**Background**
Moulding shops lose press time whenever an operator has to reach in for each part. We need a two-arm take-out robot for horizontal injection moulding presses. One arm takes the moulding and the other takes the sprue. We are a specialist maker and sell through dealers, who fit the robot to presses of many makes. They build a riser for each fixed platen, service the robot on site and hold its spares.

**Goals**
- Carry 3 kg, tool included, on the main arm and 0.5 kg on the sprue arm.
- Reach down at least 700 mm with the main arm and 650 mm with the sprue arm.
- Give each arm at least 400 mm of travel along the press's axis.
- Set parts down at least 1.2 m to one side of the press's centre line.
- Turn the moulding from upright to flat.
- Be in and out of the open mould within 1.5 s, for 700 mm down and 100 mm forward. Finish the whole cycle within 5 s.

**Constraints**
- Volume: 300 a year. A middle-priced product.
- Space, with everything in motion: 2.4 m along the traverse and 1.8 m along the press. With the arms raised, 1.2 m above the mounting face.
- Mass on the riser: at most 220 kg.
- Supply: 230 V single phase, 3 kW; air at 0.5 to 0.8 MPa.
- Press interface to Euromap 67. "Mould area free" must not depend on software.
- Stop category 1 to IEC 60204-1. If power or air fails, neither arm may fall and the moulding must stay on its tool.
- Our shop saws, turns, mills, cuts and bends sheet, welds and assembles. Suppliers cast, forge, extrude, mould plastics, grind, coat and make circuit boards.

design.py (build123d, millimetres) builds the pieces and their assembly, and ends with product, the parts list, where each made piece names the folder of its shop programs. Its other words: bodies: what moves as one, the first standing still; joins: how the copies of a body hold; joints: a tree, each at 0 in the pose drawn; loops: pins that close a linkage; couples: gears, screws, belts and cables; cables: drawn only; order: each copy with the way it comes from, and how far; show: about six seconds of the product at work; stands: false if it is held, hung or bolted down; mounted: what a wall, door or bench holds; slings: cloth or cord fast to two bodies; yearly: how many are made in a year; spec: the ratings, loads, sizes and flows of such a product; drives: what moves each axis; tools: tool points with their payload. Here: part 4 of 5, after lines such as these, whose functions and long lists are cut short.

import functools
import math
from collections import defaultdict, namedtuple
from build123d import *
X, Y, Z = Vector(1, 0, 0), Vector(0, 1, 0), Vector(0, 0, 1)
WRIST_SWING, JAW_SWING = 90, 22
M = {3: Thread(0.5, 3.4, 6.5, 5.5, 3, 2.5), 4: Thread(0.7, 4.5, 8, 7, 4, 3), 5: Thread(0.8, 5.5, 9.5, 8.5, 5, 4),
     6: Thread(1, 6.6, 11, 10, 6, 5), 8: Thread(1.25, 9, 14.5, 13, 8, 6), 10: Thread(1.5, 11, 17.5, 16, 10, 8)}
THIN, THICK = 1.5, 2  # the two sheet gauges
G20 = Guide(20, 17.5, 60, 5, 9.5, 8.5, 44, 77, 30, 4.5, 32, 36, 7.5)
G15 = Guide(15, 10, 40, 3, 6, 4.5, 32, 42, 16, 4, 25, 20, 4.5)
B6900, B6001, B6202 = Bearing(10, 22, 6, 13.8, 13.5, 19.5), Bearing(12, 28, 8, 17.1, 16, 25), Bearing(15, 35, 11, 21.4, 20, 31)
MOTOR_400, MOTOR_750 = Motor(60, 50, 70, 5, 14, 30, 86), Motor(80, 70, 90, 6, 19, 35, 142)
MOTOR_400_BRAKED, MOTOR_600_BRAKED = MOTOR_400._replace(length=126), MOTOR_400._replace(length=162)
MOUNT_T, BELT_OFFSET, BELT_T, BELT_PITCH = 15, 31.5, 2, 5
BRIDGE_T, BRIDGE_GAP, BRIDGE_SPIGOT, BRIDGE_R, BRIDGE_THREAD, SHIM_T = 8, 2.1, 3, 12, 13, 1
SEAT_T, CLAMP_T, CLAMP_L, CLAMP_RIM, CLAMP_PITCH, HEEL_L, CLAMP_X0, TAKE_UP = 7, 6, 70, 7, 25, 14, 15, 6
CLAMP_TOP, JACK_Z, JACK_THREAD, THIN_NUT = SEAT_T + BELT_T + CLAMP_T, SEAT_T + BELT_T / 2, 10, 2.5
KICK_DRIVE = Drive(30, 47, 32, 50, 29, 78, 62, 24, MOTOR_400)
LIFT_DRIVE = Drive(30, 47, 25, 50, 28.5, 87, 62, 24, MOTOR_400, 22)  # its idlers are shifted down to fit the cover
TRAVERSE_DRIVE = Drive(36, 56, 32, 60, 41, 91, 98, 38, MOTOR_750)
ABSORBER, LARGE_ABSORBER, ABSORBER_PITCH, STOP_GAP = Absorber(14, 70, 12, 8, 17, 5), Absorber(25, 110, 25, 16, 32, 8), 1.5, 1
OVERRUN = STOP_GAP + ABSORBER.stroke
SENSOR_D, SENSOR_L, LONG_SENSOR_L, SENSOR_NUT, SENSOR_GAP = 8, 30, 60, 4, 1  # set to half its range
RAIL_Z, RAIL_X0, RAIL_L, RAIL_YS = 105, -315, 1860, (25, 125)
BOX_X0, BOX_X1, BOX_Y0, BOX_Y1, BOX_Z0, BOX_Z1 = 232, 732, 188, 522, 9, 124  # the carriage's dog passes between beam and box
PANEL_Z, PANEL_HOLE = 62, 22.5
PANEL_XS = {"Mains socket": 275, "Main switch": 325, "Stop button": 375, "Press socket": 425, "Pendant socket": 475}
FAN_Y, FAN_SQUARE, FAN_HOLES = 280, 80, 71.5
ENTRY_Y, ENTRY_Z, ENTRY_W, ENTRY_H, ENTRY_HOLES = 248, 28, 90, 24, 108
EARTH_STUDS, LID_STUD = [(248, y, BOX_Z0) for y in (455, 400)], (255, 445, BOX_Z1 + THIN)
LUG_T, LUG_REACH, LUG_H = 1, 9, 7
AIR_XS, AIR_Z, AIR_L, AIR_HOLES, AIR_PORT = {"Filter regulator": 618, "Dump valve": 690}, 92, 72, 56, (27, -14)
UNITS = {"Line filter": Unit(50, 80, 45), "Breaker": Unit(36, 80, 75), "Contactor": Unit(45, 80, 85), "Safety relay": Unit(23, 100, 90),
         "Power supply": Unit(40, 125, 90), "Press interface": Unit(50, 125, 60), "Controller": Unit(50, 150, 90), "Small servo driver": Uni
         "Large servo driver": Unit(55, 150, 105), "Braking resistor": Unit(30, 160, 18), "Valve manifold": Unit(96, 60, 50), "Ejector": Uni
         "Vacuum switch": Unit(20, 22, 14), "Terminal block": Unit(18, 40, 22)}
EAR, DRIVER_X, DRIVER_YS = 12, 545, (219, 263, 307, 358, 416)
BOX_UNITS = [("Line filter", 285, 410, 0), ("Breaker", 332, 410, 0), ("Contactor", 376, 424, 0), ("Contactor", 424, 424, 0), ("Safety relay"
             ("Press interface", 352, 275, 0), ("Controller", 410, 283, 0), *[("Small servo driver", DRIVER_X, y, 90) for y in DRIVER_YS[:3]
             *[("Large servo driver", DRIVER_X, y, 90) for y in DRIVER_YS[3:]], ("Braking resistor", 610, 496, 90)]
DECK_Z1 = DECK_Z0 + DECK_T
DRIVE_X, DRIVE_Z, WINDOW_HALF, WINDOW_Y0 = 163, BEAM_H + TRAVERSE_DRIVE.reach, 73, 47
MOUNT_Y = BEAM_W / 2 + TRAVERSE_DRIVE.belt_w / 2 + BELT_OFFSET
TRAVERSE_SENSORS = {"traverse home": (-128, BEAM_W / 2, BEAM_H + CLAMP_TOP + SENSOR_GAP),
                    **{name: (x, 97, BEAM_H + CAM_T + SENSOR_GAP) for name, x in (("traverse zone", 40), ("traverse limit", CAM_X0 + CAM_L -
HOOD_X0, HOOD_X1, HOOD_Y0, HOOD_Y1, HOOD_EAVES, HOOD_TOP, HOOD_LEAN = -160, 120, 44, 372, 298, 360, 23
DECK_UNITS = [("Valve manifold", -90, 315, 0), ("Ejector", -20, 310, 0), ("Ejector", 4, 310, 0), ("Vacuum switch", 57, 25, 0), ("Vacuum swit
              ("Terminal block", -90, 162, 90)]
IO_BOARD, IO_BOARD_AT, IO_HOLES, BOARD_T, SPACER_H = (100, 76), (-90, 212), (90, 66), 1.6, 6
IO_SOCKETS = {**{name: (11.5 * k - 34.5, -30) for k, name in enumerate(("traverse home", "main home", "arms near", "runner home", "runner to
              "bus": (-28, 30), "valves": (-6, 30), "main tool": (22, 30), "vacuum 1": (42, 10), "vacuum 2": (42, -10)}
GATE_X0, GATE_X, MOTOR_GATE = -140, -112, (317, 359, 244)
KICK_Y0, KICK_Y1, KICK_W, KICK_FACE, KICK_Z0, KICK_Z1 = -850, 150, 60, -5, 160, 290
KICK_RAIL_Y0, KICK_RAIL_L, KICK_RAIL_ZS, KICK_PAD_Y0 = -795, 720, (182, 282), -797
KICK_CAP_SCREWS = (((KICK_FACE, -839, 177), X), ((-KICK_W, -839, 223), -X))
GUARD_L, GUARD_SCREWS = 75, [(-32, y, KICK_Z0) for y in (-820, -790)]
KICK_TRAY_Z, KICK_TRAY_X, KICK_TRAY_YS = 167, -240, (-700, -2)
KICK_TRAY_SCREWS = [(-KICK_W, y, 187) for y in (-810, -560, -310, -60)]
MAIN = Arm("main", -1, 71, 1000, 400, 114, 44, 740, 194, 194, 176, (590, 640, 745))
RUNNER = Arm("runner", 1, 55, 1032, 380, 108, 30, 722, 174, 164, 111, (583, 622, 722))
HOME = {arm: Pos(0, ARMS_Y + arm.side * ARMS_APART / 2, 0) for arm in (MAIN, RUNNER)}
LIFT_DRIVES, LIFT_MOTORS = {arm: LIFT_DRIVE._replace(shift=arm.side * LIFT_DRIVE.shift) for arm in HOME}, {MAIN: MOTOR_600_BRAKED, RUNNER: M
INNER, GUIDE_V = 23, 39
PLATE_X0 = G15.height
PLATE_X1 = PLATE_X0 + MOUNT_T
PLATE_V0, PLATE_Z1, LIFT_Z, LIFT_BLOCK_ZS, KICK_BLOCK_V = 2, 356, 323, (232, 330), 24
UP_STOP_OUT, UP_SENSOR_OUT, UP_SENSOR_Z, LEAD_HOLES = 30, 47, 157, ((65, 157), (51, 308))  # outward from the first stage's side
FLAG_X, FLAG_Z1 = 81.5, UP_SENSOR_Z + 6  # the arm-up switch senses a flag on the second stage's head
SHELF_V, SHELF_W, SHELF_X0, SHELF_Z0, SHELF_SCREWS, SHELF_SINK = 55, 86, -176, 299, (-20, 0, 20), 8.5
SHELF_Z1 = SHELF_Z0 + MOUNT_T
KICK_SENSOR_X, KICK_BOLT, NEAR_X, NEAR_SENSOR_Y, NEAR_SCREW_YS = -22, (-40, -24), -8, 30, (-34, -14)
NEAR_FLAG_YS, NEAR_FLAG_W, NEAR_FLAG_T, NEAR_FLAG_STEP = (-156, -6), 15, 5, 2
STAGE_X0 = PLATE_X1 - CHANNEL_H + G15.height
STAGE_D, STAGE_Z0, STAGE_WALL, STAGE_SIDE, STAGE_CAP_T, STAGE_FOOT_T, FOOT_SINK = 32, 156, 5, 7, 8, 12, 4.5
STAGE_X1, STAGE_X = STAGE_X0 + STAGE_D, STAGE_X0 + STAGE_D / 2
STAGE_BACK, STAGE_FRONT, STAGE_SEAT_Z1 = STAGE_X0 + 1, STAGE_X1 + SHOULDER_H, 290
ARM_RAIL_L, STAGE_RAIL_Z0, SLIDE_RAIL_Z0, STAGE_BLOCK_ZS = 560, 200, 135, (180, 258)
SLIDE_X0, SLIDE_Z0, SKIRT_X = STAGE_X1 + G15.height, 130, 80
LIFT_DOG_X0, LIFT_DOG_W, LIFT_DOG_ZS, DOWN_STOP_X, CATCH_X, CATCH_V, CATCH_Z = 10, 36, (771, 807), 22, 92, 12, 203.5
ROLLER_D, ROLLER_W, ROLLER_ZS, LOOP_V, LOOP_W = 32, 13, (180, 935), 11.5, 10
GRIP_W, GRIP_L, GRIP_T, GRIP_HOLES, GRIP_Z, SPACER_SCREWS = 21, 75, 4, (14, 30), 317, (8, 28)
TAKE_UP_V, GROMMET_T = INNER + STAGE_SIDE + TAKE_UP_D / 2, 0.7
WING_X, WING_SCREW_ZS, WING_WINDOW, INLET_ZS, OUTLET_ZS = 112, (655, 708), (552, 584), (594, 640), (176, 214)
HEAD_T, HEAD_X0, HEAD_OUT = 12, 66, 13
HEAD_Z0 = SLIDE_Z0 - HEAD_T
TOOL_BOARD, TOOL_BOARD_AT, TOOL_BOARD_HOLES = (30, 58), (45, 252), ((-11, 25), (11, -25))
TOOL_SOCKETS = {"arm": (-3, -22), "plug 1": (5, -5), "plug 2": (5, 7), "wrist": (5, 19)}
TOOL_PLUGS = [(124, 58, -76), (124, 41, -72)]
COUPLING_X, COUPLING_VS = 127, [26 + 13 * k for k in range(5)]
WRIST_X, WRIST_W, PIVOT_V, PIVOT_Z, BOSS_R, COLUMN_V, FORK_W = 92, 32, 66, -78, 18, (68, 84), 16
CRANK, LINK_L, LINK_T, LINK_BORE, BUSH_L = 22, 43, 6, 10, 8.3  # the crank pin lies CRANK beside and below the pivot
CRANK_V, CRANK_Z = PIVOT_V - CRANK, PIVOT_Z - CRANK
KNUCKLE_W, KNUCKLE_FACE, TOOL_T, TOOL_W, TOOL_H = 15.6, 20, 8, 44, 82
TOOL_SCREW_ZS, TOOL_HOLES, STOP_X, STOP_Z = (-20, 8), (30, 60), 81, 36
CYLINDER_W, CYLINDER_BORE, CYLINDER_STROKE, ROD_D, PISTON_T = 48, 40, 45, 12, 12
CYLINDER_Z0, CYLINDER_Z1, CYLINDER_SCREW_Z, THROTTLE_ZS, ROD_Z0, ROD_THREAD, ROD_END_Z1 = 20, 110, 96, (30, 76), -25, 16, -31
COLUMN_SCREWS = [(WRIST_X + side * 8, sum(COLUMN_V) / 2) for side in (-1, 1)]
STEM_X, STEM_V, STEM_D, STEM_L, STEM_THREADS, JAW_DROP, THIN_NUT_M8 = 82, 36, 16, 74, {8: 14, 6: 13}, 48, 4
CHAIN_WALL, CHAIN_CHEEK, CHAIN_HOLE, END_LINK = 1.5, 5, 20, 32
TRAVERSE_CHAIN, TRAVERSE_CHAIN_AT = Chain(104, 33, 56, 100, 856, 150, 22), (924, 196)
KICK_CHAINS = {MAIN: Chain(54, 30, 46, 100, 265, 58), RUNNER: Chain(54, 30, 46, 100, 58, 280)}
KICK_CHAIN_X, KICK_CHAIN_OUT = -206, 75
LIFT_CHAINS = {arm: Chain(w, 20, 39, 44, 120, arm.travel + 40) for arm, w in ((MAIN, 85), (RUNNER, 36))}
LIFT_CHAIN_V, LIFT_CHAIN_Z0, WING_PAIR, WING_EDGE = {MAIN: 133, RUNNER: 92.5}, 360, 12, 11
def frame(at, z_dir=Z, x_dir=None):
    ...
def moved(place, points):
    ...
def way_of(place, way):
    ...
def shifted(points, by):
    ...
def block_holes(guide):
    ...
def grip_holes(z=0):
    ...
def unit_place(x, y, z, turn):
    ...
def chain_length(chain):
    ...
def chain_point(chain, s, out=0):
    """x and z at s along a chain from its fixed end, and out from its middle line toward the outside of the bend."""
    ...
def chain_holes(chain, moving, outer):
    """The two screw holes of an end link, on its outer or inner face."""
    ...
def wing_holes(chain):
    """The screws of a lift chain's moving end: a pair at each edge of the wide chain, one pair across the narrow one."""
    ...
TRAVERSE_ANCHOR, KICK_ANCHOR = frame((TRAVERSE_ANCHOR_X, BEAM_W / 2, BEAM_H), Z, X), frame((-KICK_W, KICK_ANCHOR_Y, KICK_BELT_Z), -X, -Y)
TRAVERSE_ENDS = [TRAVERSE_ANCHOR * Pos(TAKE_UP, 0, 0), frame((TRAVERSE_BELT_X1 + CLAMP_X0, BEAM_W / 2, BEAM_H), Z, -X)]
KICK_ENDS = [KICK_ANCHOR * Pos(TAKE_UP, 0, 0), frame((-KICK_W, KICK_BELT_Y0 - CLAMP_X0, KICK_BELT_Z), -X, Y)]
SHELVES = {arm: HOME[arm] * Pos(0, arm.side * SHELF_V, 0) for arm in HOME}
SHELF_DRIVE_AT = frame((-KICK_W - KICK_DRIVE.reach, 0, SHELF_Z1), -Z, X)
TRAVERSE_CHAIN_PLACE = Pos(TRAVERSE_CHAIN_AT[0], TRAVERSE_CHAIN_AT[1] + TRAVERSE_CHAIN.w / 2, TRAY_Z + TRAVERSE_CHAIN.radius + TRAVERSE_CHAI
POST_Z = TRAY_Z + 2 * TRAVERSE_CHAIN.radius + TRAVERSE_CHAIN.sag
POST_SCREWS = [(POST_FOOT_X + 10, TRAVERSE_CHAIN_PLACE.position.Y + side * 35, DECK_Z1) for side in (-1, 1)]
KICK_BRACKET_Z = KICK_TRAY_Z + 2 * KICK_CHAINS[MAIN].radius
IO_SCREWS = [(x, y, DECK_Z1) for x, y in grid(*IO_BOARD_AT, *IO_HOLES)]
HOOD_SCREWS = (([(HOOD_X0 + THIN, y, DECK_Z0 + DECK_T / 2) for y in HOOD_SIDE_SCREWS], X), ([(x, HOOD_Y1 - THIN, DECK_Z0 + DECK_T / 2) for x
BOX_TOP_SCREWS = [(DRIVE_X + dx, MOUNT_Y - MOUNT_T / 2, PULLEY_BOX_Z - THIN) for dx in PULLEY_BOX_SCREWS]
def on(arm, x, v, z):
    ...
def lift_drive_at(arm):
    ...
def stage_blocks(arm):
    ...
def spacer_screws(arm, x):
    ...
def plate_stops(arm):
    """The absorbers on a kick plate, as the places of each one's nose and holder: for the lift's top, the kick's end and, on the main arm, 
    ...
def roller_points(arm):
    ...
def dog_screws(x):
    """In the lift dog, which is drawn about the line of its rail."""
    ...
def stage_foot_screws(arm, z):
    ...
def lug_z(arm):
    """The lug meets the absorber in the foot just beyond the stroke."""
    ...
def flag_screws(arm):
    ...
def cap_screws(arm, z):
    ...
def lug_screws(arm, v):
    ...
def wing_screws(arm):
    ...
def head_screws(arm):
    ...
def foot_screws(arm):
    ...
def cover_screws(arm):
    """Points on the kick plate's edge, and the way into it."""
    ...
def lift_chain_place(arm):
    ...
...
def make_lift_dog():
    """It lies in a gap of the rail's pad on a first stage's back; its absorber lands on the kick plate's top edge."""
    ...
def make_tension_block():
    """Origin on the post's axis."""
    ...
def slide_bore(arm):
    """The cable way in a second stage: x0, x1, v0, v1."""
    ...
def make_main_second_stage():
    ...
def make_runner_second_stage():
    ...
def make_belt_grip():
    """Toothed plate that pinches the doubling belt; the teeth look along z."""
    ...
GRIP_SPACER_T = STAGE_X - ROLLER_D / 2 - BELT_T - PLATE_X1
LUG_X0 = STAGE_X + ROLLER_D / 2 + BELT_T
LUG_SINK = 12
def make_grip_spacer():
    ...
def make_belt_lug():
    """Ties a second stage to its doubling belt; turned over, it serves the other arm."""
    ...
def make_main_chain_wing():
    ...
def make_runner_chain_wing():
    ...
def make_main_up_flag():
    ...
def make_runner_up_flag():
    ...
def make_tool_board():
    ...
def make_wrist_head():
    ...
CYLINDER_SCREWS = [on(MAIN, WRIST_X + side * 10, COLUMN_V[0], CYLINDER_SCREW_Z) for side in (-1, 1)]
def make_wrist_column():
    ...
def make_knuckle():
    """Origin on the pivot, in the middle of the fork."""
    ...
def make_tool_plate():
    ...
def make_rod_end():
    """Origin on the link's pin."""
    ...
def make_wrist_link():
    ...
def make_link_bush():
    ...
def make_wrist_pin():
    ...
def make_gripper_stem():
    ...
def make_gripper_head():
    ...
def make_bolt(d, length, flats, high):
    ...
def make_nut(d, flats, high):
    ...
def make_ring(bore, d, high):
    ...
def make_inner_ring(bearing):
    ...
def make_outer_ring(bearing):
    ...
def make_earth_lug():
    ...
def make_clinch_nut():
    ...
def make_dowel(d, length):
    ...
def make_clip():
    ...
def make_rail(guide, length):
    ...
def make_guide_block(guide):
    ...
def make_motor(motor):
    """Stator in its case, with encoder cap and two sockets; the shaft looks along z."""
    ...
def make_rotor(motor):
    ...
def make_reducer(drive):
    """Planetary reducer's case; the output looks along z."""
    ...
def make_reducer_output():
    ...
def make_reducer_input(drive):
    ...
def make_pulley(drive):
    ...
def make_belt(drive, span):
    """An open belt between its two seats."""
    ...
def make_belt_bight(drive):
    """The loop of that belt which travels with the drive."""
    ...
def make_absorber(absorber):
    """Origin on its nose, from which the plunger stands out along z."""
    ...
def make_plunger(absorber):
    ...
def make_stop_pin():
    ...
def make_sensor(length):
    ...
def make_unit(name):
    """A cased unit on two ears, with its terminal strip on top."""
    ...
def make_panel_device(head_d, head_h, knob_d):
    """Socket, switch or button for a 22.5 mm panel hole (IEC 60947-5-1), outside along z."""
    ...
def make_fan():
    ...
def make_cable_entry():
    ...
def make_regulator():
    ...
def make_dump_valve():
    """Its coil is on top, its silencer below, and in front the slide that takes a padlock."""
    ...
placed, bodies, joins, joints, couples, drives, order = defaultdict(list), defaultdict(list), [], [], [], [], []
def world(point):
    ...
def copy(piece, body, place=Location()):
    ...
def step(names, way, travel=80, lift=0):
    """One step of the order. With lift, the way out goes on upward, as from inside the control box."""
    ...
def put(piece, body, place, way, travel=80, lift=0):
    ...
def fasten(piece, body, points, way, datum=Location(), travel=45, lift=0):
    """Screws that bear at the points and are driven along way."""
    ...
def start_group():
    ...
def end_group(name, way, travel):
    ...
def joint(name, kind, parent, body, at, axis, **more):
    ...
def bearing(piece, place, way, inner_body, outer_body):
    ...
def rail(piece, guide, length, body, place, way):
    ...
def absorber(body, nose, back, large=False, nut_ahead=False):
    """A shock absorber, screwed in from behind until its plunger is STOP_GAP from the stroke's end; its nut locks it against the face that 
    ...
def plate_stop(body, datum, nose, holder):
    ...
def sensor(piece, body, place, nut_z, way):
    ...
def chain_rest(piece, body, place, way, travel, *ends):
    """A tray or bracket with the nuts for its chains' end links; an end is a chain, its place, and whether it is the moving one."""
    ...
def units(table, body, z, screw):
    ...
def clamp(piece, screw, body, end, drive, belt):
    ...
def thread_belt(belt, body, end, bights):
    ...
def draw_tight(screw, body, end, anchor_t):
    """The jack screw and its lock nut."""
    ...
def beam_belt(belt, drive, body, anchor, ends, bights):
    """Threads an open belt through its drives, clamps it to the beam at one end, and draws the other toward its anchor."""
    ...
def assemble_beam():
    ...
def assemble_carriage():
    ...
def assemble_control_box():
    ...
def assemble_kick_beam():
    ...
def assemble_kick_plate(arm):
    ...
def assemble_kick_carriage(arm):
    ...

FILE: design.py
def assemble_arm(arm):
    title, out, home = arm.name.title(), arm.side * Y, HOME[arm]
    carriage, first, second = (f"{arm.name} {link}" for link in ("carriage", "first stage", "second stage"))
    start_group()
    slide = put(title + " second stage", second, home, X)
    for piece, place, way in (("Inlet grommet", Pos(on(arm, 0, INNER + arm.width - STAGE_SIDE / 2, 0)), out), (title + " outlet grommet", Location(), X)):
        joins.append([put(piece, second, home * place, way, 20), slide, "glue"])  # self-adhesive
    rail("Arm rail", G15, ARM_RAIL_L, second, home * frame(on(arm, SLIDE_X0, GUIDE_V, SLIDE_RAIL_Z0), -X, Z), -X)
    for place in stage_blocks(arm)[::-1]:
        put("Guide block", first, home * place, -Z, 200)
    put("Belt lug", second, home * Pos(0, 0, lug_z(arm)) * Rot(180 if arm is MAIN else 0, 0, 0), -out)
    fasten("Screw M4x16", second, lug_screws(arm, LOOP_V - GRIP_W / 2 + LUG_SINK), out, home)
    put(title + " first stage", first, home, -X)
    fasten("Screw M3x35", first, [p - X * (STAGE_X1 - STAGE_BACK) for place in stage_blocks(arm) for p in moved(place, block_holes(G15))], X, home)
    rail("Arm rail", G15, ARM_RAIL_L, first, home * frame(on(arm, STAGE_X0, GUIDE_V, STAGE_RAIL_Z0), -X, Z), -X)
    dog, nose = home * Pos(on(arm, 0, GUIDE_V, 0)), PLATE_Z1 + arm.travel + OVERRUN
    put("Lift dog", first, dog, -X)
    fasten("Screw M4x45", first, dog_screws(LIFT_DOG_X0), X, dog, 55)
    absorber(first, dog * frame((DOWN_STOP_X, 0, nose), -Z, X), LIFT_DOG_ZS[1] - nose)
    put("Tension block", first, home * Pos(on(arm, STAGE_X, TAKE_UP_V, ROLLER_ZS[1])), Z, 130)
    rollers = []
    for k, point in enumerate(roller_points(arm), 1):
        wheel, at = f"{arm.name} roller {k}", home * frame(point, -out, X)
        post = put("Roller post", first, at, -out)
        inner, outer = bearing("Bearing", at * Pos(0, 0, ROLLER_SEAT), -out, first, wheel)
        put("Clip", first, at * Pos(0, 0, ROLLER_CLIP), -X, 16)
        roller = put("Roller", wheel, at * Pos(0, 0, INNER - LOOP_V), -out, 30)
        joins.extend([[inner, post, "press"], [outer, roller, "press"]])
        joint(wheel, "hinge", first, wheel, (at * Pos(0, 0, INNER - LOOP_V)).position, -out)
        rollers.append((wheel, roller))
    loop = put("Doubling belt", first, home * Pos(on(arm, 0, LOOP_V, 0)), "wound")
    front = put("Belt grip", second, grip := home * frame(on(arm, LUG_X0 - BELT_T, LOOP_V, lug_z(arm)), X, Z), -out, 40)
    fasten("Screw M3x12", second, grip_holes(-GRIP_T), Z, grip, 16)
    end_group(arm.name + " arm", Z, 400)
    put("Grip spacer", carriage, home * frame(on(arm, PLATE_X1, LOOP_V, GRIP_Z), X, Z), Z, 100)
    fasten("Screw M5x20", carriage, spacer_screws(arm, PLATE_X0 + 5.5), X, home, 25)
    back = put("Belt grip", carriage, grip := home * frame(on(arm, PLATE_X1 + GRIP_SPACER_T + BELT_T, LOOP_V, GRIP_Z), -X, Z), Z, 100)
    fasten("Screw M3x12", carriage, grip_holes(-GRIP_T), Z, grip, 16)
    start_group()
    put(title + " stage foot", first, home, Z)
    absorber(first, home * Pos(on(arm, CATCH_X, CATCH_V, CATCH_Z)), CATCH_Z - STAGE_Z0, nut_ahead=True)
    end_group(arm.name + " stage foot", -Z, 100)
    fasten("Screw M4x16", first, stage_foot_screws(arm, STAGE_Z0 - STAGE_FOOT_T + FOOT_SINK), Z, home)
    put(title + " stage cap", first, home * Pos(0, 0, arm.top), Z)
    fasten("Screw M4x16", first, cap_screws(arm, arm.top + STAGE_CAP_T), -Z, home)
    # This screw draws the doubling belt tight; the roller's post, tightened afterwards, locks the setting
    fasten("Screw M5x60" if arm is MAIN else "Screw M5x90", first, [on(arm, STAGE_X, TAKE_UP_V, arm.top + STAGE_CAP_T)], -Z, home, 100)
    # The lift belt's lower seat is screwed hard to the foot; the upper one is drawn toward the cap
    low, high = ends = [home * frame(on(arm, STAGE_X, arm.outer, z), out, way) for z, way in ((STAGE_Z0, Z), (arm.top - TAKE_UP, -Z))]
    for end in ends:
        put("Belt seat", first, end, X, 50)
    fasten("Screw M5x16", first, [(FOOT_SINK - STAGE_FOOT_T, 0, JACK_Z)], X, low, 27)
    thread_belt(title + " lift belt", first, low, [(title + " lift belt bight", carriage, home * lift_drive_at(arm))])
    for end in ends:
        clamp("Belt clamp", "Screw M4x14", first, end, LIFT_DRIVE, title + " lift belt")
    draw_tight("Screw M5x20", first, high, STAGE_CAP_T)
    plate_stop(carriage, home, *plate_stops(arm)[0])
    put(title + " chain wing", second, home, X)
    fasten("Screw M4x8", second, shifted(wing_screws(arm), out * THICK), -out, home)
    put(title + " chain foot", carriage, home, Z)
    fasten("Screw M4x8", carriage, shifted(foot_screws(arm), Z * THICK), -Z, home)
    joint(arm.name + " lift", "slide", carriage, first, on(arm, STAGE_X0, GUIDE_V, sum(LIFT_BLOCK_ZS) / 2) + home.position, -Z, range=[0, arm.travel])
    joint(arm.name + " telescope", "slide", first, second, on(arm, SLIDE_X0, GUIDE_V, sum(STAGE_BLOCK_ZS) / 2) + home.position, -Z, range=[0, arm.travel])
    # One strand of the loop is gripped by the carriage and the other by the second stage, which so moves twice as far as the first; the rollers only idle
    couples.append({"follows": arm.name + " telescope", "drive": arm.name + " lift", "ratio": 1, "between": [front, back], "belt": loop})
    couples.append({"follows": rollers[1][0], "drive": rollers[0][0], "between": [rollers[1][1], rollers[0][1]], "belt": loop})


def fit_up_flag(arm):
    body, out = arm.name + " second stage", arm.side * Y
    put(arm.name.title() + " up flag", body, HOME[arm], X, 60)
    fasten("Screw M4x8", body, shifted(flag_screws(arm), out * THICK), -out, HOME[arm])


def assemble_wrist():
    body, home = "main second stage", HOME[MAIN]
    pivot = home * Pos(on(MAIN, WRIST_X, PIVOT_V, PIVOT_Z))
    crank, eye = (home * Pos(on(MAIN, WRIST_X, CRANK_V, z)) for z in (CRANK_Z, CRANK_Z + LINK_L))
    along = frame((0, 0, 0), X, Y)
    put("Wrist head", body, home, -Z, 60)
    fasten("Screw M4x16", body, shifted(head_screws(MAIN), -Z * (HEAD_T - 4.5)), Z, home)
    fit_up_flag(MAIN)
    step([copy("Air coupling", body, home * Pos(on(MAIN, COUPLING_X, v, SLIDE_Z0))) for v in COUPLING_VS], Z, 40)
    start_group()
    column = put("Wrist column", body, home, Z)
    # The upright tool plate rests on this screw's tip
    fasten("Set screw M5x25", body, [on(MAIN, STOP_X, PIVOT_V + KNUCKLE_FACE - 25, PIVOT_Z + STOP_Z)], -Y, home, 30)
    put("Thin nut M5", body, home * frame(on(MAIN, STOP_X, COLUMN_V[0], PIVOT_Z + STOP_Z), Y, Z), Y, 20)
    knuckle = put("Knuckle", "wrist", pivot, -Z)
    pin = put("Wrist pin", "wrist", pivot * along * Pos(0, 0, -WRIST_W / 2), X)
    joins.append([pin, knuckle, "press"])  # a light drive fit that only locates; the set screw holds the pin
    fasten("Set screw M5x8", "wrist", [(0, -B6900.bore / 2 - 8, 0)], Y, pivot, 25)
    for way in (-X, X):
        place = pivot * frame(way * WRIST_W / 2, -way)
        step([inner := copy("Wrist bearing inner ring", "wrist", place), outer := copy("Wrist bearing outer ring", body, place)], way, 50)
        joins.extend([[inner, pin, "press"], [outer, column, "press"]])
    put("Tool plate", "wrist", pivot, -Y)
    fasten("Screw M5x10", "wrist", [(0, 5 - KNUCKLE_FACE - TOOL_T, z) for z in TOOL_SCREW_ZS], Y, pivot)
    axis = home * Pos(on(MAIN, WRIST_X, CRANK_V, 0))
    parts = [copy("Wrist cylinder", body, axis), copy("Wrist piston", "wrist rod", axis)]
    step(parts, Y, 60)
    fasten("Screw M5x60", body, shifted(CYLINDER_SCREWS, Y * CYLINDER_W), -Y, home, 65)
    # The swing ends with the cylinder's stroke: the rod is screwed into its end until the tool plate then lies level, and locked
    put("Thin nut M8", "wrist rod", axis * Pos(0, 0, ROD_END_Z1), -Z, 16)
    put("Rod end", "wrist rod", eye, -Z, 11)
    put("Wrist link", "wrist link", crank * along * Pos(0, 0, 0.15), Y, 40)
    for place, link in ((crank, "wrist"), (eye, "wrist rod")):
        put("Link bush", link, place * along, X, 40)
        fasten("Screw M5x16", link, [(BUSH_L, 0, 0)], -X, place)
    end_group("wrist", -Z, 60)
    fasten("Screw M5x16", body, [on(MAIN, x, v, SLIDE_Z0 - 5.5) for x, v in COLUMN_SCREWS], -Z, home)
    step([copy("Board spacer", body, home * frame(p, X)) for p in TOOL_BOARD_SCREWS], X, 30)
    put("Tool board", body, home * frame(on(MAIN, MAIN.face + SPACER_H, *TOOL_BOARD_AT), X, Y), X, 30)
    fasten("Screw M3x12", body, shifted(TOOL_BOARD_SCREWS, X * (SPACER_H + BOARD_T)), -X, home)
    step([copy("Tool plug", body, home * Pos(on(MAIN, *p))) for p in TOOL_PLUGS], X, 40)
    joint("wrist", "hinge", body, "wrist", pivot.position, X, range=[0, WRIST_SWING])
    joint("wrist link", "hinge", "wrist", "wrist link", crank.position, X, range=[-WRIST_SWING - 10, 10])
    joint("wrist rod", "slide", body, "wrist rod", axis.position + Z * CYLINDER_Z0, Z, range=[2 * CRANK - CYLINDER_STROKE, 2 * CRANK + 0.1])
    # Bore 40, rod 12, pulling on the crank at 45 degrees: 0.5 MPa rated, 0.8 MPa at most
    drives.append({"joint": "wrist", "by": parts, "rated": 12.5, "peak": 20, "speed": 300, "brake": False})
    return [{"between": ["wrist link", "wrist rod"], "at": world(eye.position), "axis": list(X)}]

def assemble_gripper():
    body, home = "runner second stage", HOME[RUNNER]
    stem = home * Pos(on(RUNNER, STEM_X, STEM_V, HEAD_Z0 - STEM_L))
    start_group()
    put("Gripper head", body, home, Z)
    put("Gripper stem", body, stem, -Z)
    fasten("Screw M6x16", body, [on(RUNNER, STEM_X, STEM_V, SLIDE_Z0 - 6.5)], -Z, home)
    end_group("gripper stem", -Z, 60)
    fasten("Screw M4x16", body, shifted(head_screws(RUNNER), -Z * (HEAD_T - 4.5)), Z, home)
    fit_up_flag(RUNNER)
    # The jaws close across the press's axis, along which a sprue points; the nut locks that heading
    foot = stem * Pos(0, 0, -THIN_NUT_M8) * Rot(0, 0, -90)
    start_group()
    step(parts := [copy("Sprue gripper", body, foot), copy("Gripper jaw", "jaw", foot)], -Z, 40)
    put("Thin nut M8", body, foot, Z, 20)
    end_group("gripper", -Z, 40)
    joint("jaw", "hinge", body, "jaw", moved(foot, [(0, -5, -JAW_DROP)])[0], way_of(foot, -X), range=[0, JAW_SWING])
    drives.append({"joint": "jaw", "by": parts, "rated": 1.2, "peak": 1.9, "speed": 200, "brake": False})


def lay_chain(piece, chain, place, fixed, moving):
    name = put(piece, moving, place, "threaded")
    fasten("Screw M4x6", fixed, shifted(chain_holes(chain, False, True), Z * CHAIN_WALL), -Z, place, 14)
    fasten("Screw M4x6", moving, shifted(chain_holes(chain, True, False), Z * CHAIN_WALL), -Z, place, 14)
    return [name, fixed, moving]


def hang_chain(arm):
    chain, place, fixed, moving = LIFT_CHAINS[arm], HOME[arm] * lift_chain_place(arm), arm.name + " carriage", arm.name + " second stage"
    name = put(arm.name.title() + " lift chain", fixed, place, "threaded")
    for side in (-1, 1):
        eye = lift_chain_eye(arm) + Y * side * chain.w / 2
        fasten("Button screw M4x12", fixed, [eye + Y * side * THICK], -side * Y, HOME[arm], 14)
        put("Nut M4", fixed, HOME[arm] * frame(eye - Y * side * CHAIN_CHEEK, -side * Y, Z), -side * Y, 10)
    fasten("Button screw M4x8", moving, shifted(wing_holes(chain), Z * THICK), -Z, place, 12)
    step([copy("Nut M4", moving, place * frame(p, -Z, X)) for p in shifted(wing_holes(chain), -Z * CHAIN_WALL)], -X, 10)
    return [name, fixed, moving]


def assemble_chains():
    chain_rest("Kick tray", "carriage", Location(), -Z, 80, *[(KICK_CHAINS[arm], kick_chain_place(arm), False) for arm in (MAIN, RUNNER)])
    fasten("Screw M4x10", "carriage", shifted(KICK_TRAY_SCREWS, -X * THICK), X)
    chain_rest("Chain post", "carriage", Location(), Z, 120, (TRAVERSE_CHAIN, TRAVERSE_CHAIN_PLACE, True))
    fasten("Screw M4x8", "carriage", shifted(POST_SCREWS, Z * THICK), -Z)
    slings = [lay_chain("Traverse chain", TRAVERSE_CHAIN, TRAVERSE_CHAIN_PLACE, "beam", "carriage")]
    for arm in (MAIN, RUNNER):
        slings += [lay_chain(arm.name.title() + " kick chain", KICK_CHAINS[arm], kick_chain_place(arm), "carriage", arm.name + " carriage"), hang_chain(arm)]
    return slings


def assemble_covers():
    for x, y, z in TRAVERSE_SENSORS.values():
        sensor("Long proximity switch", "carriage", Pos(x, y, z), DECK_Z1 - z, Z)
    units(DECK_UNITS, "carriage", DECK_Z1, "Screw M4x8")
    step([copy("Board spacer", "carriage", Pos(p)) for p in IO_SCREWS], Z, 30)
    put("IO board", "carriage", Pos(*IO_BOARD_AT, DECK_Z1 + SPACER_H), Z)
    fasten("Screw M3x16", "carriage", shifted(IO_SCREWS, Z * (SPACER_H + BOARD_T)), -Z)
    start_group()
    roof = put("Hood roof", "carriage", Location(), Z)
    left, right, nose = put("Hood left", "carriage", Location(), -X), put("Hood right", "carriage", Location(), X), put("Hood nose", "carriage", Location(), -Y)
    joins.extend([[left, roof, "weld"], [right, roof, "weld"], [nose, right, "weld"]])  # TIG, ground flush
    end_group("hood", Z, 250)
    for points, way in HOOD_SCREWS:
        fasten("Button screw M4x8", "carriage", shifted(points, -way * THIN), way)
    start_group()
    joins.append([put("Pulley box", "carriage", Location(), Z), put("Pulley box end", "carriage", Location(), X), "weld"])
    end_group("pulley box", Z, 100)
    fasten("Button screw M4x8", "carriage", shifted(BOX_TOP_SCREWS, Z * THIN), -Z)
    put("Kick cap", "carriage", Location(), -Y)
    for point, out in KICK_CAP_SCREWS:
        fasten("Button screw M4x16", "carriage", [point], -out)
    put("Tip guard", "carriage", Location(), -Z)
    fasten("Button screw M4x8", "carriage", shifted(GUARD_SCREWS, -Z * THIN), Z)
    for arm in (MAIN, RUNNER):
        put(arm.name.title() + " cover", arm.name + " carriage", HOME[arm], X, 100)
        for points, way in cover_screws(arm):
            fasten("Button screw M4x8", arm.name + " carriage", shifted(points, -way * THIN), way, HOME[arm], 12)


assemble_beam()
assemble_control_box()
assemble_carriage()
assemble_kick_beam()
for each in (MAIN, RUNNER):
    assemble_kick_plate(each)
for each in (RUNNER, MAIN):
    assemble_kick_carriage(each)
beam_belt("Kick belt", KICK_DRIVE, "carriage", KICK_ANCHOR, KICK_ENDS, [("Kick belt bight", each.name + " carriage", SHELVES[each] * SHELF_DRIVE_AT) for each in (MAIN, RUNNER)])
for each in (RUNNER, MAIN):
    assemble_arm(each)
assemble_gripper()
loops = assemble_wrist()
slings = assemble_chains()
assemble_covers()


# ---------------------------------------------------------------- cables and air tubes, mostly

cables = []
ORANGE, DARK, GREY, BLUE, EARTH = "#e8741c rubber", "black rubber", "#7d8085 rubber", "#1f62c4 plastic", "#9fb52a plastic"
BOX_WAY_Z, HOOD_WAY_Z, UPPER_LAYER = BOX_Z1 - 4, 220, 7.5  # wires cross above the units; two lie in a second layer


def cable(d, finish, *runs):
    cables.append({"d": d, "finish": finish, "through": [[body, [round(c, 2) for c in world(at)], [round(c, 3) for c in way.normalized()]] for each in runs for body, at, way in each]})


def run(body, radius, *corners):
    """Stations along straight runs with rounded corners."""
    corners = [Vector(p) for p in corners]
    ways = [(b - a).normalized() for a, b in zip(corners, corners[1:])]
    stations = [(body, corners[0], ways[0])]
    for corner, u, v in zip(corners[1:], ways, ways[1:]):
        back = radius * math.tan(math.radians(u.get_angle(v)) / 2)
        stations += [(body, corner - u * back, u), (body, corner + v * back, v)]
    stations.append((body, corners[-1], ways[-1]))
    return [each for k, each in enumerate(stations) if k == 0 or (each[1] - stations[k - 1][1]).length > 1]


def lane(chain, place, side, out, fixed, bend, moving, start=0):
    """Stations through an energy chain."""
    def point(s):
        x, z = chain_point(chain, s, out)
        return (place * Pos(x, side, z)).position

    length = chain_length(chain)
    stops = [(fixed, start), *[(bend, chain.fixed + math.pi * chain.radius * k / 4) for k in range(5)], (moving, length - 0.3 * chain.moving * bool(chain.sag)), (moving, length)]
    return [(body, point(s), point(s + 1) - point(s - 1)) for body, s in dict.fromkeys(stops)]


def terminal(name, row=0, nth=0):
    _, x, y, turn = [unit for unit in BOX_UNITS + DECK_UNITS if unit[0] == name][nth]
    floor = BOX_Z0 + THICK if any(unit[0] == name for unit in BOX_UNITS) else DECK_Z1
    return moved(unit_place(x, y, floor, turn), [(0, 0.3 * UNITS[name].l * row, UNITS[name].h)])[0]


def rise(point, z):
    return [point, Vector(point.X, point.Y, z)]


def io_socket(name, z=HOOD_WAY_Z - 40):
    return rise(Vector(*IO_BOARD_AT, DECK_Z1 + SPACER_H + BOARD_T) + Vector(IO_SOCKETS[name]), z)


def wire_control_box():
    face, lane_x = DRIVER_X - UNITS["Small servo driver"].l / 2, DRIVER_X - 92
    top = lambda name, row=0, nth=0: rise(terminal(name, row, nth), BOX_WAY_Z)
    tail = lambda name, dx=0, dz=0: [Vector(PANEL_XS[name] + dx, BOX_Y1 - y, PANEL_Z + dz) for y in (30, 50)]
    panel = lambda name, dx=0: [*tail(name, dx), Vector(PANEL_XS[name] + dx, BOX_Y1 - 50, BOX_WAY_Z)]
    driver = lambda y, z: [Vector(face, y, z), Vector(lane_x, y, z)]
    from_above = lambda y, z: [*driver(y, z), Vector(lane_x, y, BOX_WAY_Z)]
    lugs, relay = shifted(EARTH_STUDS, Vector(0, LUG_REACH, THICK + LUG_H)), "Safety relay"
    power = [(5, DARK, tail("Mains socket", 4), tail("Main switch", -5)), (5, DARK, panel("Main switch", 5), top("Breaker", 1)), (5, DARK, top("Breaker", -1), top("Line filter", -1)),
             (5, DARK, top("Line filter"), top("Contactor", -1)), (5, DARK, top("Contactor", 1), top("Contactor", 1, 1)), (5, DARK, top("Contactor", -1, 1), from_above(DRIVER_YS[3] - 10, 35)),
             (4, DARK, top("Line filter", 1), top("Power supply", 1)), (4, GREY, top("Power supply"), top("Controller")), (4, GREY, top("Power supply", -1), top(relay, 1)),
             (4, DARK, top("Braking resistor", 1), from_above(DRIVER_YS[4] + 18, 20)),
             (3, DARK, rise(Vector(BOX_X0 + 15, FAN_Y, PANEL_Z + FAN_SQUARE / 2), BOX_WAY_Z), top("Power supply", -1)),
             (3, EARTH, tail("Mains socket", -5), rise(lugs[0], PANEL_Z)),
             (3, EARTH, [*rise(lugs[1], 105), (248, 360, 105), (248, 360, 50)], rise(Vector(LID_STUD) - Vector(0, LUG_REACH, LUG_H), 50))]  # with slack to lift the lid
    stops = [(4, GREY, panel("Stop button"), top(relay, 1)), (4, GREY, panel("Pendant socket", 5), top(relay, 1)), (4, GREY, top("Press interface", -1), top(relay, 1)),
             (4, GREY, top(relay), top("Controller", 1)), *[(4, GREY, top(relay), top("Contactor", 0, nth)) for nth in (0, 1)], (4, GREY, top(relay, -1), from_above(DRIVER_YS[4] + 18, 55))]
    signals = [(5, GREY, panel("Press socket"), top("Press interface", 1)), (4, GREY, top("Press interface"), top("Controller", -1)), (5, GREY, panel("Pendant socket", -5), top("Controller", 1)),
               (5, GREY, top("Controller", -1), from_above(DRIVER_YS[0] - 8, 75))]
    looped = [(d, finish, driver(a + 7, z), driver(b - 7, z)) for d, finish, z in ((5, DARK, 35), (4, GREY, 55), (5, GREY, 75)) for a, b in zip(DRIVER_YS, DRIVER_YS[1:])]
    for d, finish, one, other in power + stops + signals + looped:
        cable(d, finish, run("beam", 3 * d, *one, *reversed(other)))
    y, z, coil = lane_y(10), ENTRY_Z + UPPER_LAYER, Vector(AIR_XS["Dump valve"] + 11, BOX_Y1 + AIR_PORT[0], AIR_Z + 19)
    cable(4, GREY, run("beam", 12, *top(relay, -1), (BOX_X1 - 40, 440, BOX_WAY_Z), (BOX_X1 - 40, y, z), (BOX_X1 + 14, y, z), (BOX_X1 + 14, coil.Y, coil.Z), coil))


def lane_y(k):
    return ENTRY_Y + 7.5 * k - 40.5


def to_hood(k, layer=0):
    """From the cable entry, through lane k of the traverse chain."""
    return [("beam", Vector(BOX_X1 - 6, lane_y(k), ENTRY_Z + layer), X), *lane(TRAVERSE_CHAIN, TRAVERSE_CHAIN_PLACE, lane_y(k) - ENTRY_Y, -layer, "beam", "beam", "carriage")]


def from_driver(number, encoder):
    return [("beam", Vector(DRIVER_X + UNITS["Small servo driver"].l / 2, DRIVER_YS[number], 30 + 25 * encoder), X), *to_hood(1 + 2 * number + encoder)]


def wire_hood():
    z, motor_end, behind = POST_Z + TRAVERSE_CHAIN.h / 2, MOUNT_Y + TRAVERSE_DRIVE.reducer_l + MOTOR_750.length, DRIVER_X + 85
    for encoder, (d, finish, y, high, half) in enumerate(((7, ORANGE, motor_end - 35, 45, 11), (6, ORANGE, motor_end - 12, 40, 9))):
        cable(d, finish, from_driver(4, encoder), run("carriage", 24, (55, lane_y(9 + encoder), z), (25, lane_y(9 + encoder), z), (25, y, DRIVE_Z + high), (DRIVE_X - half, y, DRIVE_Z + high)))
    start, end = terminal("Controller", -1) + X * 8, io_socket("bus", z)
    cable(6, GREY, run("beam", 18, *rise(start, BOX_WAY_Z + 0.5), (behind, lane_y(0), BOX_WAY_Z + 0.5)), to_hood(0), run("carriage", 24, (40, lane_y(0), z), *reversed(end)))
    start, end = terminal("Press interface", -1) + X * 8, rise(terminal("Terminal block"), z - UPPER_LAYER)
    cable(5, GREY, run("beam", 15, *rise(start, BOX_WAY_Z), (behind, lane_y(2), BOX_WAY_Z)), to_hood(2, UPPER_LAYER), run("carriage", 24, (40, lane_y(2), end[1].Z), *reversed(end)))
    port, valves, air_y = Vector(AIR_XS["Dump valve"] + AIR_L / 2, BOX_Y1 + AIR_PORT[0], AIR_Z + AIR_PORT[1]), terminal("Valve manifold"), lane_y(11)
    cable(8, BLUE, run("beam", 28, port, port + X * 28, (port.X + 28, air_y, ENTRY_Z), (port.X + 56, air_y, ENTRY_Z)),
          lane(TRAVERSE_CHAIN, TRAVERSE_CHAIN_PLACE, air_y - ENTRY_Y, 0, "beam", "beam", "carriage", start=40), run("carriage", 28, (40, air_y, z), *reversed(rise(valves + X * 40, z))))
    cable(5, GREY, run("carriage", 15, *rise(valves - X * 8, HOOD_WAY_Z), *reversed(io_socket("valves", HOOD_WAY_Z))))
    for name, face in TRAVERSE_SENSORS.items():
        end, tail = io_socket(name, HOOD_WAY_Z - 30), Vector(face) + Z * (LONG_SENSOR_L + 3)
        cable(3, DARK, run("carriage", 9, *rise(tail, end[1].Z), (tail.X, KICK_Y1 + 12, end[1].Z), *reversed(end)))
    for k, x in enumerate((50, 72)):
        ejector, switch = terminal("Ejector", 0, k), terminal("Vacuum switch", 0, k) + Vector(0, UNITS["Vacuum switch"].l / 2, -4)
        cable(4, BLUE, run("carriage", 12, *rise(valves + Vector(24, 14 * k - 14), HOOD_WAY_Z), *reversed(rise(ejector, HOOD_WAY_Z))))
        port = Vector(ejector.X, ejector.Y - UNITS["Ejector"].l / 2, switch.Z + 6)
        cable(4, BLUE, run("carriage", 12, port, port - Y * 24, (16 + 8 * k, 185, port.Z), (x, 125, port.Z), switch + Vector(-5, 40), switch - X * 5))
        end = io_socket(f"vacuum {k + 1}")
        cable(3, DARK, run("carriage", 9, switch + X * 5, switch + Vector(5, 20), (77 + 6 * k, 90, end[1].Z), (30 + 8 * k, 180, end[1].Z), *reversed(end)))


def wire_arm(arm):
    carriage, first, second = (f"{arm.name} {link}" for link in ("carriage", "first stage", "second stage"))
    at, out = lambda x, v, z: on(arm, x, v, z) + HOME[arm].position, arm.side * Y
    end_v, (x0, x1, w0, w1) = arm.outer + KICK_CHAIN_OUT, slide_bore(arm)
    low, high = (z + KICK_CHAINS[arm].h / 2 for z in (KICK_TRAY_Z, KICK_BRACKET_Z))

    def to_carriage(dx, layer):
        """From the hood's gate along the tray, and through the kick chain."""
        if arm is MAIN:
            tray = run("carriage", 0, *[(GATE_X + dx, y, low + 32 - layer) for y in (HOOD_Y0 + 16, -410)])
        else:
            z, turn = low - layer, -350 + dx
            tray = [("carriage", Vector(GATE_X - dx, HOOD_Y0 + 16, z + 18), -Y), *run("carriage", 44 - dx, (GATE_X - dx, -40, z), (GATE_X - dx, turn, z), (KICK_CHAIN_X + dx, turn, z), (KICK_CHAIN_X + dx, turn + 44 - dx, z))]
        return tray + lane(KICK_CHAINS[arm], kick_chain_place(arm), -arm.side * dx, layer, "carriage", "carriage", carriage)

    def from_deck(socket, above):
        return run("carriage", 12, socket, above, above + Vector((GATE_X - above.X) / 2, -24))

    def from_board(name):
        return from_deck(*io_socket(name, HOOD_WAY_Z - 30))

    # Motors
    kick_x, kick_end = -KICK_W - KICK_DRIVE.reach, SHELF_Z1 + KICK_DRIVE.reducer_l + MOTOR_400.length
    lift_v, lift_end = arm.outer + LIFT_DRIVE.reach, PLATE_X0 - LIFT_DRIVE.reducer_l - LIFT_MOTORS[arm].length
    for encoder, (d, finish, back, stand, half) in enumerate(((7, ORANGE, 35, 35, 11), (6, DARK, 12, 30, 9))):
        for lift, dx in enumerate((arm.side * (18 - 7 * encoder), arm.side * (7 * encoder - 18))):
            number, x, z = 2 * (arm is MAIN) + lift, KICK_CHAIN_X + dx, high + 5
            y, gate_x, deck_z = lane_y(1 + 2 * number + encoder), GATE_X - arm.side * dx, POST_Z + TRAVERSE_CHAIN.h / 2
            socket_x, socket_v = lift_end + back + 2 * (arm is MAIN), lift_v - stand
            if not lift:
                socket = [(carriage, at(kick_x - stand, SHELF_V + half, kick_end - back), -out)]
            elif arm is MAIN:  # round the chain's bracket
                socket = run(carriage, 3 * d, at(x, end_v, z), at(socket_x, 92, z), at(socket_x, 92, LIFT_Z), at(socket_x, socket_v - 5, LIFT_Z))[2:]
            else:
                socket = run(carriage, 3 * d, at(x, end_v, z), at(x, socket_v, z), at(socket_x, socket_v, z), at(socket_x, socket_v, LIFT_Z + half))[1:]
            cable(d, finish, from_driver(number, encoder), run("carriage", 36, (40, y, deck_z), (gate_x, y, deck_z), (gate_x, y - 38, deck_z))[:-1], to_carriage(dx, 5), socket)
    # Proximity switches. The arm-up lead turns behind the kick plate, comes through it, and climbs under the cover
    z, ((v0, z0), (v1, z1)) = high + 5, [(arm.outer + v, h) for v, h in LEAD_HOLES]
    tail = lambda x, v, face: [(x, v, z), (x, v, face + SENSOR_GAP + SENSOR_L + 3)]
    up = [(-125, v1, z), (-80, v1, z1), (40, v1, z1), (40, v0, 240), (40, v0, z0), (5, v0, z0), (5, arm.outer + UP_SENSOR_OUT, z0), (FLAG_X - SENSOR_GAP - LONG_SENSOR_L - 3, arm.outer + UP_SENSOR_OUT, z0)]
    leads = [(from_board(arm.name + " home"), -4, [(-95, 89, z), *tail(KICK_SENSOR_X, SHELF_V, KICK_Z1)]), (from_deck(*rise(terminal("Terminal block", arm.side), HOOD_WAY_Z - 30)), 4, up)]
    if arm is MAIN:
        leads.append((from_board("arms near"), 0, [(-90, 93, z), *tail(NEAR_X, SHELF_V - NEAR_SENSOR_Y, SHELF_Z0 - NEAR_FLAG_STEP)]))
    for source, dx, way in leads:
        cable(3, DARK, source, to_carriage(dx, 5), run(carriage, 9, *[at(*p) for p in [(KICK_CHAIN_X + dx, end_v, z), (KICK_CHAIN_X + dx, way[0][1], z), *way]])[1:])

    # What goes on through the upright chain and down the second stage
    valve = lambda k: [("carriage", terminal("Valve manifold") + Vector(8 * k - 40, -UNITS["Valve manifold"].l / 2, -12), -Y)]
    ejector = lambda k: [("carriage", terminal("Ejector", 0, k) - Vector(0, UNITS["Ejector"].l / 2, 12), -Y), ("carriage", Vector(-85 - 6 * k, 190, 200), -X - Y)]
    outlet = lambda v, dv=0: (second, at(arm.face - 2, v, sum(OUTLET_ZS) / 2), X - Z + out * dv)
    if arm is MAIN:
        coupling = lambda k: [outlet(38 + 3.5 * k, 0.15 * (k - 1)), *run(second, 0, *[at(COUPLING_X, COUPLING_VS[k], SLIDE_Z0 + h) for h in (20, 6)])]
        throttle = lambda v, z: [outlet(v), *run(second, 14, at(COUPLING_X + 14, v, 150), at(COUPLING_X + 14, CRANK_V, z), at(WRIST_X + CYLINDER_W / 2 + 11, CRANK_V, z))]
        socket = tool_socket("arm") + X * 2
        lines = [*[(4, BLUE, ejector(k), coupling(4 - k)) for k in range(2)], *[(4, BLUE, valve(k), coupling(k)) for k in range(3)],
                 *[(4, BLUE, valve(3 + k), throttle(36 + 11 * k, z)) for k, z in enumerate(THROTTLE_ZS)],
                 (4, DARK, from_board("main tool"), [(second, at(x0 + 3, 48, OUTLET_ZS[0] + 20), -Z), (second, at(arm.face - 1, 48, OUTLET_ZS[0] + 7), X), (second, at(arm.face + 12, 48, 198), Z), (second, socket, Z)]),
                 (3, EARTH, run("carriage", 9, *rise(Vector(IO_SCREWS[0]) + Z * (SPACER_H + BOARD_T + M[3].high), 180), Vector(IO_SCREWS[0]) + Vector(6, -30, 30)), None)]
    else:
        port = lambda v, z: [outlet(v), *run(second, 12, at(arm.face + 7, v, 160), at(arm.face + 7, STEM_V, z), at(STEM_X + 11, STEM_V, z))]
        lines = [(4, BLUE, valve(8), port(42, 32)), (4, BLUE, valve(9), port(38, 20)), (3, DARK, from_board("runner tool"), port(34, 8))]
    for k, (d, finish, source, target) in enumerate(lines):
        dx, turn_v, z = 18.8 - 4.7 * k, end_v - 13 - 4.2 * k, high - 4
        dv = 30 - 7 * k if arm is MAIN else 5 - 5 * k
        v, foot_z, chain = LIFT_CHAIN_V[arm] + dv, LIFT_CHAIN_Z0 + 2, LIFT_CHAINS[arm]
        leg_x, front_x, row = lift_chain_eye(arm).X, x0 + 4.25, INLET_ZS[0] + (5 if arm is MAIN else 14) + 5 * k
        climb = (run(carriage, 13, at(KICK_CHAIN_X + dx, end_v, z), at(KICK_CHAIN_X + dx, turn_v, z), at(-160, turn_v, z))[1:]
                 + run(carriage, 13, at(-62, v, foot_z), at(leg_x, v, foot_z), at(leg_x, v, foot_z + 14))[:-1]
                 + lane(chain, HOME[arm] * lift_chain_place(arm), -arm.side * dv, 0, carriage, first, second, start=40))
        if target is None:
            screw = wing_screws(arm)[0] + HOME[arm].position + out * (THICK + M[4].high)
            descent = run(second, 12, screw + out * (v - INNER - arm.width - 6) + Z * 16, screw + out * (v - INNER - arm.width - 6), screw)
        else:
            bore_v, bore_x = (47 - 2 * k, x0 + 3 + 6.5 * (k % 2 == 0)) if arm is MAIN else (42 - 4.4 * k, front_x)
            descent = (run(second, 48 - 4.5 * k if arm is MAIN else 14, at(front_x, v, INLET_ZS[1] + 12), at(front_x, v, row), at(front_x, w1 + 4, row))[:-1]
                       + run(second, 12, at(front_x, w1 + 6, row), at(front_x, bore_v, row), at(front_x, bore_v, row - 14))[1:-1]
                       + [(second, at(bore_x, bore_v, z), -Z) for z in (INLET_ZS[0] - 80, OUTLET_ZS[1] + 14)] + target)
        cable(d, finish, source, to_carriage(dx, -4), climb, descent)


def tool_socket(name):
    y, z = TOOL_SOCKETS[name]
    return on(MAIN, MAIN.face + SPACER_H + BOARD_T, TOOL_BOARD_AT[0] - y, TOOL_BOARD_AT[1] + z) + HOME[MAIN].position


def wire_wrist():
    """The leads from the tool board to the wrist's reed switches and to the tool's two plugs; the first has its spare length in a coil."""
    body, at = "main second stage", lambda x, v, z: on(MAIN, x, v, z) + HOME[MAIN].position

    def down(name, x, v):
        socket = tool_socket(name)
        return run(body, 15, socket, socket + X * 21, at(COUPLING_X + 12, v, socket.Z - 50), at(x, v, HEAD_Z0 + 20), at(x, v, HEAD_Z0 - 14))

    turns = [math.radians(angle) for angle in range(0, -766, -45)]
    coil = [(body, at(131 + k / 2, 70 - (40 - k / 4) * math.cos(a), 38 + (56 - k / 3) * math.sin(a)), Vector(0, 40 * math.sin(a), -56 * math.cos(a))) for k, a in enumerate(turns[:-1])]
    cable(5, DARK, down("plug 1", 124, 12), coil, [(body, at(*TOOL_PLUGS[0]), -Z)])
    cable(3, "#b0342a rubber", down("plug 2", 130, 14), [(body, at(134, 34, 0), -Z), (body, at(*TOOL_PLUGS[1]), -Z)])
    cable(3, DARK, down("wrist", 118, 14), [(body, at(WRIST_X + 8, CRANK_V - CYLINDER_W / 2, 56), -Y)])


wire_control_box()
wire_hood()
for each in (MAIN, RUNNER):
    wire_arm(each)
wire_wrist()


def copies(piece, shape):
    return [place * shape for place in placed[piece]]


if __name__ == "__main__":
    assembly = Compound(children=[
        *copies("Traverse beam", make_traverse_beam()),  # Traverse beam
        *copies("Rail pad", make_rail_pad()),  # Rail pad
        *copies("Zone cam", make_zone_cam()),  # Zone cam
        *copies("Stop bracket", make_stop_bracket()),  # Stop bracket
        *copies("Beam cap", make_beam_cap()),  # Beam cap
        *copies("Cap plate", make_cap_plate()),  # Cap plate
        *copies("Base plate", make_base_plate()),  # Base plate
        *copies("Base wall", make_base_wall()),  # Base wall
        *copies("Base gusset", make_base_gusset()),  # Base gusset
        *copies("Control box", make_control_box()),  # Control box
        *copies("Fan end", make_fan_end()),  # Fan end
        *copies("Entry end", make_entry_end()),  # Entry end
        *copies("Control lid", make_control_lid()),  # Control lid
        *copies("Traverse tray", make_traverse_tray()),  # Traverse tray
        *copies("Belt seat", make_belt_seat()),  # Belt seat
        *copies("Belt clamp", make_belt_clamp()),  # Belt clamp
        *copies("Wide belt seat", make_wide_belt_seat()),  # Wide belt seat
        *copies("Wide belt clamp", make_wide_belt_clamp()),  # Wide belt clamp
        *copies("Fixed belt seat", make_fixed_belt_seat()),  # Fixed belt seat
        *copies("Belt anchor", make_belt_anchor()),  # Belt anchor
        *copies("Idler post", make_idler_post()),  # Idler post
        *copies("Long idler post", make_long_idler_post()),  # Long idler post
        *copies("Roller post", make_roller_post()),  # Roller post
        *copies("Tension block", make_tension_block()),  # Tension block
        *copies("Idler", make_idler()),  # Idler
        *copies("Wide idler", make_wide_idler()),  # Wide idler
        *copies("Large idler", make_large_idler()),  # Large idler
        *copies("Roller", make_roller()),  # Roller
        *copies("Traverse bridge", make_traverse_bridge()),  # Traverse bridge
        *copies("Kick bridge", make_kick_bridge()),  # Kick bridge
        *copies("Main bridge", make_main_bridge()),  # Main bridge
        *copies("Runner bridge", make_runner_bridge()),  # Runner bridge
        *copies("Pulley pin", make_pulley_pin()),  # Pulley pin
        *copies("Carriage plate", make_carriage_plate()),  # Carriage plate
        *copies("Traverse dog", make_traverse_dog()),  # Traverse dog
        *copies("Traverse mount", make_traverse_mount()),  # Traverse mount
        *copies("Pulley box", make_pulley_box()),  # Pulley box
        *copies("Pulley box end", make_pulley_box_end()),  # Pulley box end
        *copies("Hood roof", make_hood_roof()),  # Hood roof
        *copies("Hood right", make_hood_right()),  # Hood right
        *copies("Hood left", make_hood_left()),  # Hood left
        *copies("Hood nose", make_hood_nose()),  # Hood nose
        *copies("Chain post", make_chain_post()),  # Chain post
        *copies("Kick saddle", make_kick_saddle()),  # Kick saddle
        *copies("Kick beam", make_kick_beam()),  # Kick beam
        *copies("Kick cap", make_kick_cap()),  # Kick cap
        *copies("Tip guard", make_tip_guard()),  # Tip guard
        *copies("Kick tray", make_kick_tray()),  # Kick tray
        *copies("IO board", make_io_board()),  # IO board
        *copies("Tool board", make_tool_board()),  # Tool board
        *copies("Motor shelf", make_motor_shelf()),  # Motor shelf
        *copies("Absorber holder", make_absorber_holder()),  # Absorber holder
        *copies("Near flag", make_near_flag()),  # Near flag
        *copies("Lift dog", make_lift_dog()),  # Lift dog
        *copies("Belt grip", make_belt_grip()),  # Belt grip
        *copies("Grip spacer", make_grip_spacer()),  # Grip spacer
        *copies("Belt lug", make_belt_lug()),  # Belt lug
        *copies("Main kick plate", make_main_kick_plate()),  # Main kick plate
        *copies("Main cover", make_main_cover()),  # Main cover
        *copies("Main chain bracket", make_main_chain_bracket()),  # Main chain bracket
        *copies("Main chain foot", make_main_chain_foot()),  # Main chain foot
        *copies("Main first stage", make_main_first_stage()),  # Main first stage
        *copies("Main stage cap", make_main_stage_cap()),  # Main stage cap
        *copies("Main stage foot", make_main_stage_foot()),  # Main stage foot
        *copies("Main second stage", make_main_second_stage()),  # Main second stage
        *copies("Main chain wing", make_main_chain_wing()),  # Main chain wing
        *copies("Main up flag", make_main_up_flag()),  # Main up flag
        *copies("Runner kick plate", make_runner_kick_plate()),  # Runner kick plate
        *copies("Runner cover", make_runner_cover()),  # Runner cover
        *copies("Runner chain bracket", make_runner_chain_bracket()),  # Runner chain bracket
        *copies("Runner chain foot", make_runner_chain_foot()),  # Runner chain foot
        *copies("Runner first stage", make_runner_first_stage()),  # Runner first stage
        *copies("Runner stage cap", make_runner_stage_cap()),  # Runner stage cap
        *copies("Runner stage foot", make_runner_stage_foot()),  # Runner stage foot
        *copies("Runner second stage", make_runner_second_stage()),  # Runner second stage
        *copies("Runner chain wing", make_runner_chain_wing()),  # Runner chain wing
        *copies("Runner up flag", make_runner_up_flag()),  # Runner up flag
        *copies("Wrist head", make_wrist_head()),  # Wrist head
        *copies("Wrist column", make_wrist_column()),  # Wrist column
        *copies("Knuckle", make_knuckle()),  # Knuckle
        *copies("Tool plate", make_tool_plate()),  # Tool plate
        *copies("Rod end", make_rod_end()),  # Rod end
        *copies("Wrist link", make_wrist_link()),  # Wrist link
        *copies("Link bush", make_link_bush()),  # Link bush
        *copies("Wrist pin", make_wrist_pin()),  # Wrist pin
        *copies("Gripper stem", make_gripper_stem()),  # Gripper stem
        *copies("Gripper head", make_gripper_head()),  # Gripper head
        *copies("Traverse rail", make_rail(G20, RAIL_L)),  # Traverse rail
        *copies("Traverse block", make_guide_block(G20)),  # Traverse block
        *copies("Shock absorber", make_absorber(ABSORBER)),  # Shock absorber
        *copies("Shock absorber plunger", make_plunger(ABSORBER)),  # Shock absorber plunger
        *copies("Shock absorber nut", make_nut(ABSORBER.d, ABSORBER.flats, ABSORBER.nut)),  # Shock absorber nut
        *copies("Large shock absorber", make_absorber(LARGE_ABSORBER)),  # Large shock absorber
        *copies("Large shock absorber plunger", make_plunger(LARGE_ABSORBER)),  # Large shock absorber plunger
        *copies("Large shock absorber nut", make_nut(LARGE_ABSORBER.d, LARGE_ABSORBER.flats, LARGE_ABSORBER.nut)),  # Large shock absorber nut
        *copies("Stop pin", make_stop_pin()),  # Stop pin
        *copies("Clinch nut", make_clinch_nut()),  # Clinch nut
        *copies("Fan", make_fan()),  # Fan
        *copies("Earth lug", make_earth_lug()),  # Earth lug
        *copies("Mains socket", make_panel_device(36, 24, 28)),  # Mains socket
        *copies("Panel nut", make_ring(22, 30, 6)),  # Panel nut
        *copies("Main switch", make_panel_device(44, 26, 20)),  # Main switch
        *copies("Stop button", make_panel_device(30, 30, 40)),  # Stop button
        *copies("Press socket", make_panel_device(34, 20, 26)),  # Press socket
        *copies("Pendant socket", make_panel_device(30, 16, 24)),  # Pendant socket
        *copies("Line filter", make_unit("Line filter")),  # Line filter
        *copies("Breaker", make_unit("Breaker")),  # Breaker
        *copies("Contactor", make_unit("Contactor")),  # Contactor
        *copies("Safety relay", make_unit("Safety relay")),  # Safety relay
        *copies("Power supply", make_unit("Power supply")),  # Power supply

        *copies("Press interface", make_unit("Press interface")),  # Press interface
        *copies("Controller", make_unit("Controller")),  # Controller
        *copies("Small servo driver", make_unit("Small servo driver")),  # Small servo driver
        *copies("Large servo driver", make_unit("Large servo driver")),  # Large servo driver
        *copies("Braking resistor", make_unit("Braking resistor")),  # Braking resistor
        *copies("Cable entry", make_cable_entry()),  # Cable entry
        *copies("Filter regulator", make_regulator()),  # Filter regulator
        *copies("Dump valve", make_dump_valve()),  # Dump valve
        *copies("Nut M4", make_nut(4, 7, 3.2)),  # Nut M4
        *copies("Large reducer", make_reducer(TRAVERSE_DRIVE)),  # Large reducer
        *copies("Large reducer input", make_reducer_input(TRAVERSE_DRIVE)),  # Large reducer input
        *copies("Large reducer output", make_reducer_output()),  # Large reducer output
        *copies("Large pulley", make_pulley(TRAVERSE_DRIVE)),  # Large pulley
        *copies("Idler bearing inner ring", make_inner_ring(B6202)),  # Idler bearing inner ring
        *copies("Idler bearing outer ring", make_outer_ring(B6202)),  # Idler bearing outer ring
        *copies("Pulley bearing inner ring", make_inner_ring(B6001)),  # Pulley bearing inner ring
        *copies("Pulley bearing outer ring", make_outer_ring(B6001)),  # Pulley bearing outer ring
        *copies("Shim ring", make_ring(B6202.bore + 0.1, 21, SHIM_T)),  # Shim ring
        *copies("Bearing inner ring", make_inner_ring(B6900)),  # Bearing inner ring
        *copies("Bearing outer ring", make_outer_ring(B6900)),  # Bearing outer ring
        *copies("Clip", make_clip()),  # Clip
        *copies("Traverse motor stator", make_motor(MOTOR_750)),  # Traverse motor stator
        *copies("Traverse motor rotor", make_rotor(MOTOR_750)),  # Traverse motor rotor
        *copies("Traverse belt", make_belt(TRAVERSE_DRIVE, (TRAVERSE_ENDS[1].position - TRAVERSE_ENDS[0].position).length)),  # Traverse belt
        *copies("Traverse belt bight", make_belt_bight(TRAVERSE_DRIVE)),  # Traverse belt bight
        *copies("Thin nut M5", make_nut(5, 8, THIN_NUT)),  # Thin nut M5
        *copies("Proximity switch", make_sensor(SENSOR_L)),  # Proximity switch
        *copies("Long proximity switch", make_sensor(LONG_SENSOR_L)),  # Long proximity switch
        *copies("Sensor nut", make_nut(SENSOR_D, 13, SENSOR_NUT)),  # Sensor nut
        *copies("Bolt M8x40", make_bolt(8, 40, 13, 5.3)),  # Bolt M8x40
        *copies("Bolt M8x60", make_bolt(8, 60, 13, 5.3)),  # Bolt M8x60
        *copies("Nut M8", make_nut(8, 13, 6.8)),  # Nut M8
        *copies("Dowel", make_dowel(6, 20)),  # Dowel
        *copies("Large dowel", make_dowel(10, 24)),  # Large dowel
        *copies("Kick rail", make_rail(G15, KICK_RAIL_L)),  # Kick rail
        *copies("Guide block", make_guide_block(G15)),  # Guide block
        *copies("Small reducer", make_reducer(LIFT_DRIVE)),  # Small reducer
        *copies("Small reducer input", make_reducer_input(LIFT_DRIVE)),  # Small reducer input
        *copies("Small reducer output", make_reducer_output()),  # Small reducer output
        *copies("Small pulley", make_pulley(LIFT_DRIVE)),  # Small pulley
        *copies("Kick motor stator", make_motor(MOTOR_400)),  # Kick motor stator
        *copies("Kick motor rotor", make_rotor(MOTOR_400)),  # Kick motor rotor
        *copies("Runner lift motor stator", make_motor(MOTOR_400_BRAKED)),  # Runner lift motor stator
        *copies("Runner lift motor rotor", make_rotor(MOTOR_400_BRAKED)),  # Runner lift motor rotor
        *copies("Wide pulley", make_pulley(KICK_DRIVE)),  # Wide pulley
        *copies("Main lift motor stator", make_motor(MOTOR_600_BRAKED)),  # Main lift motor stator
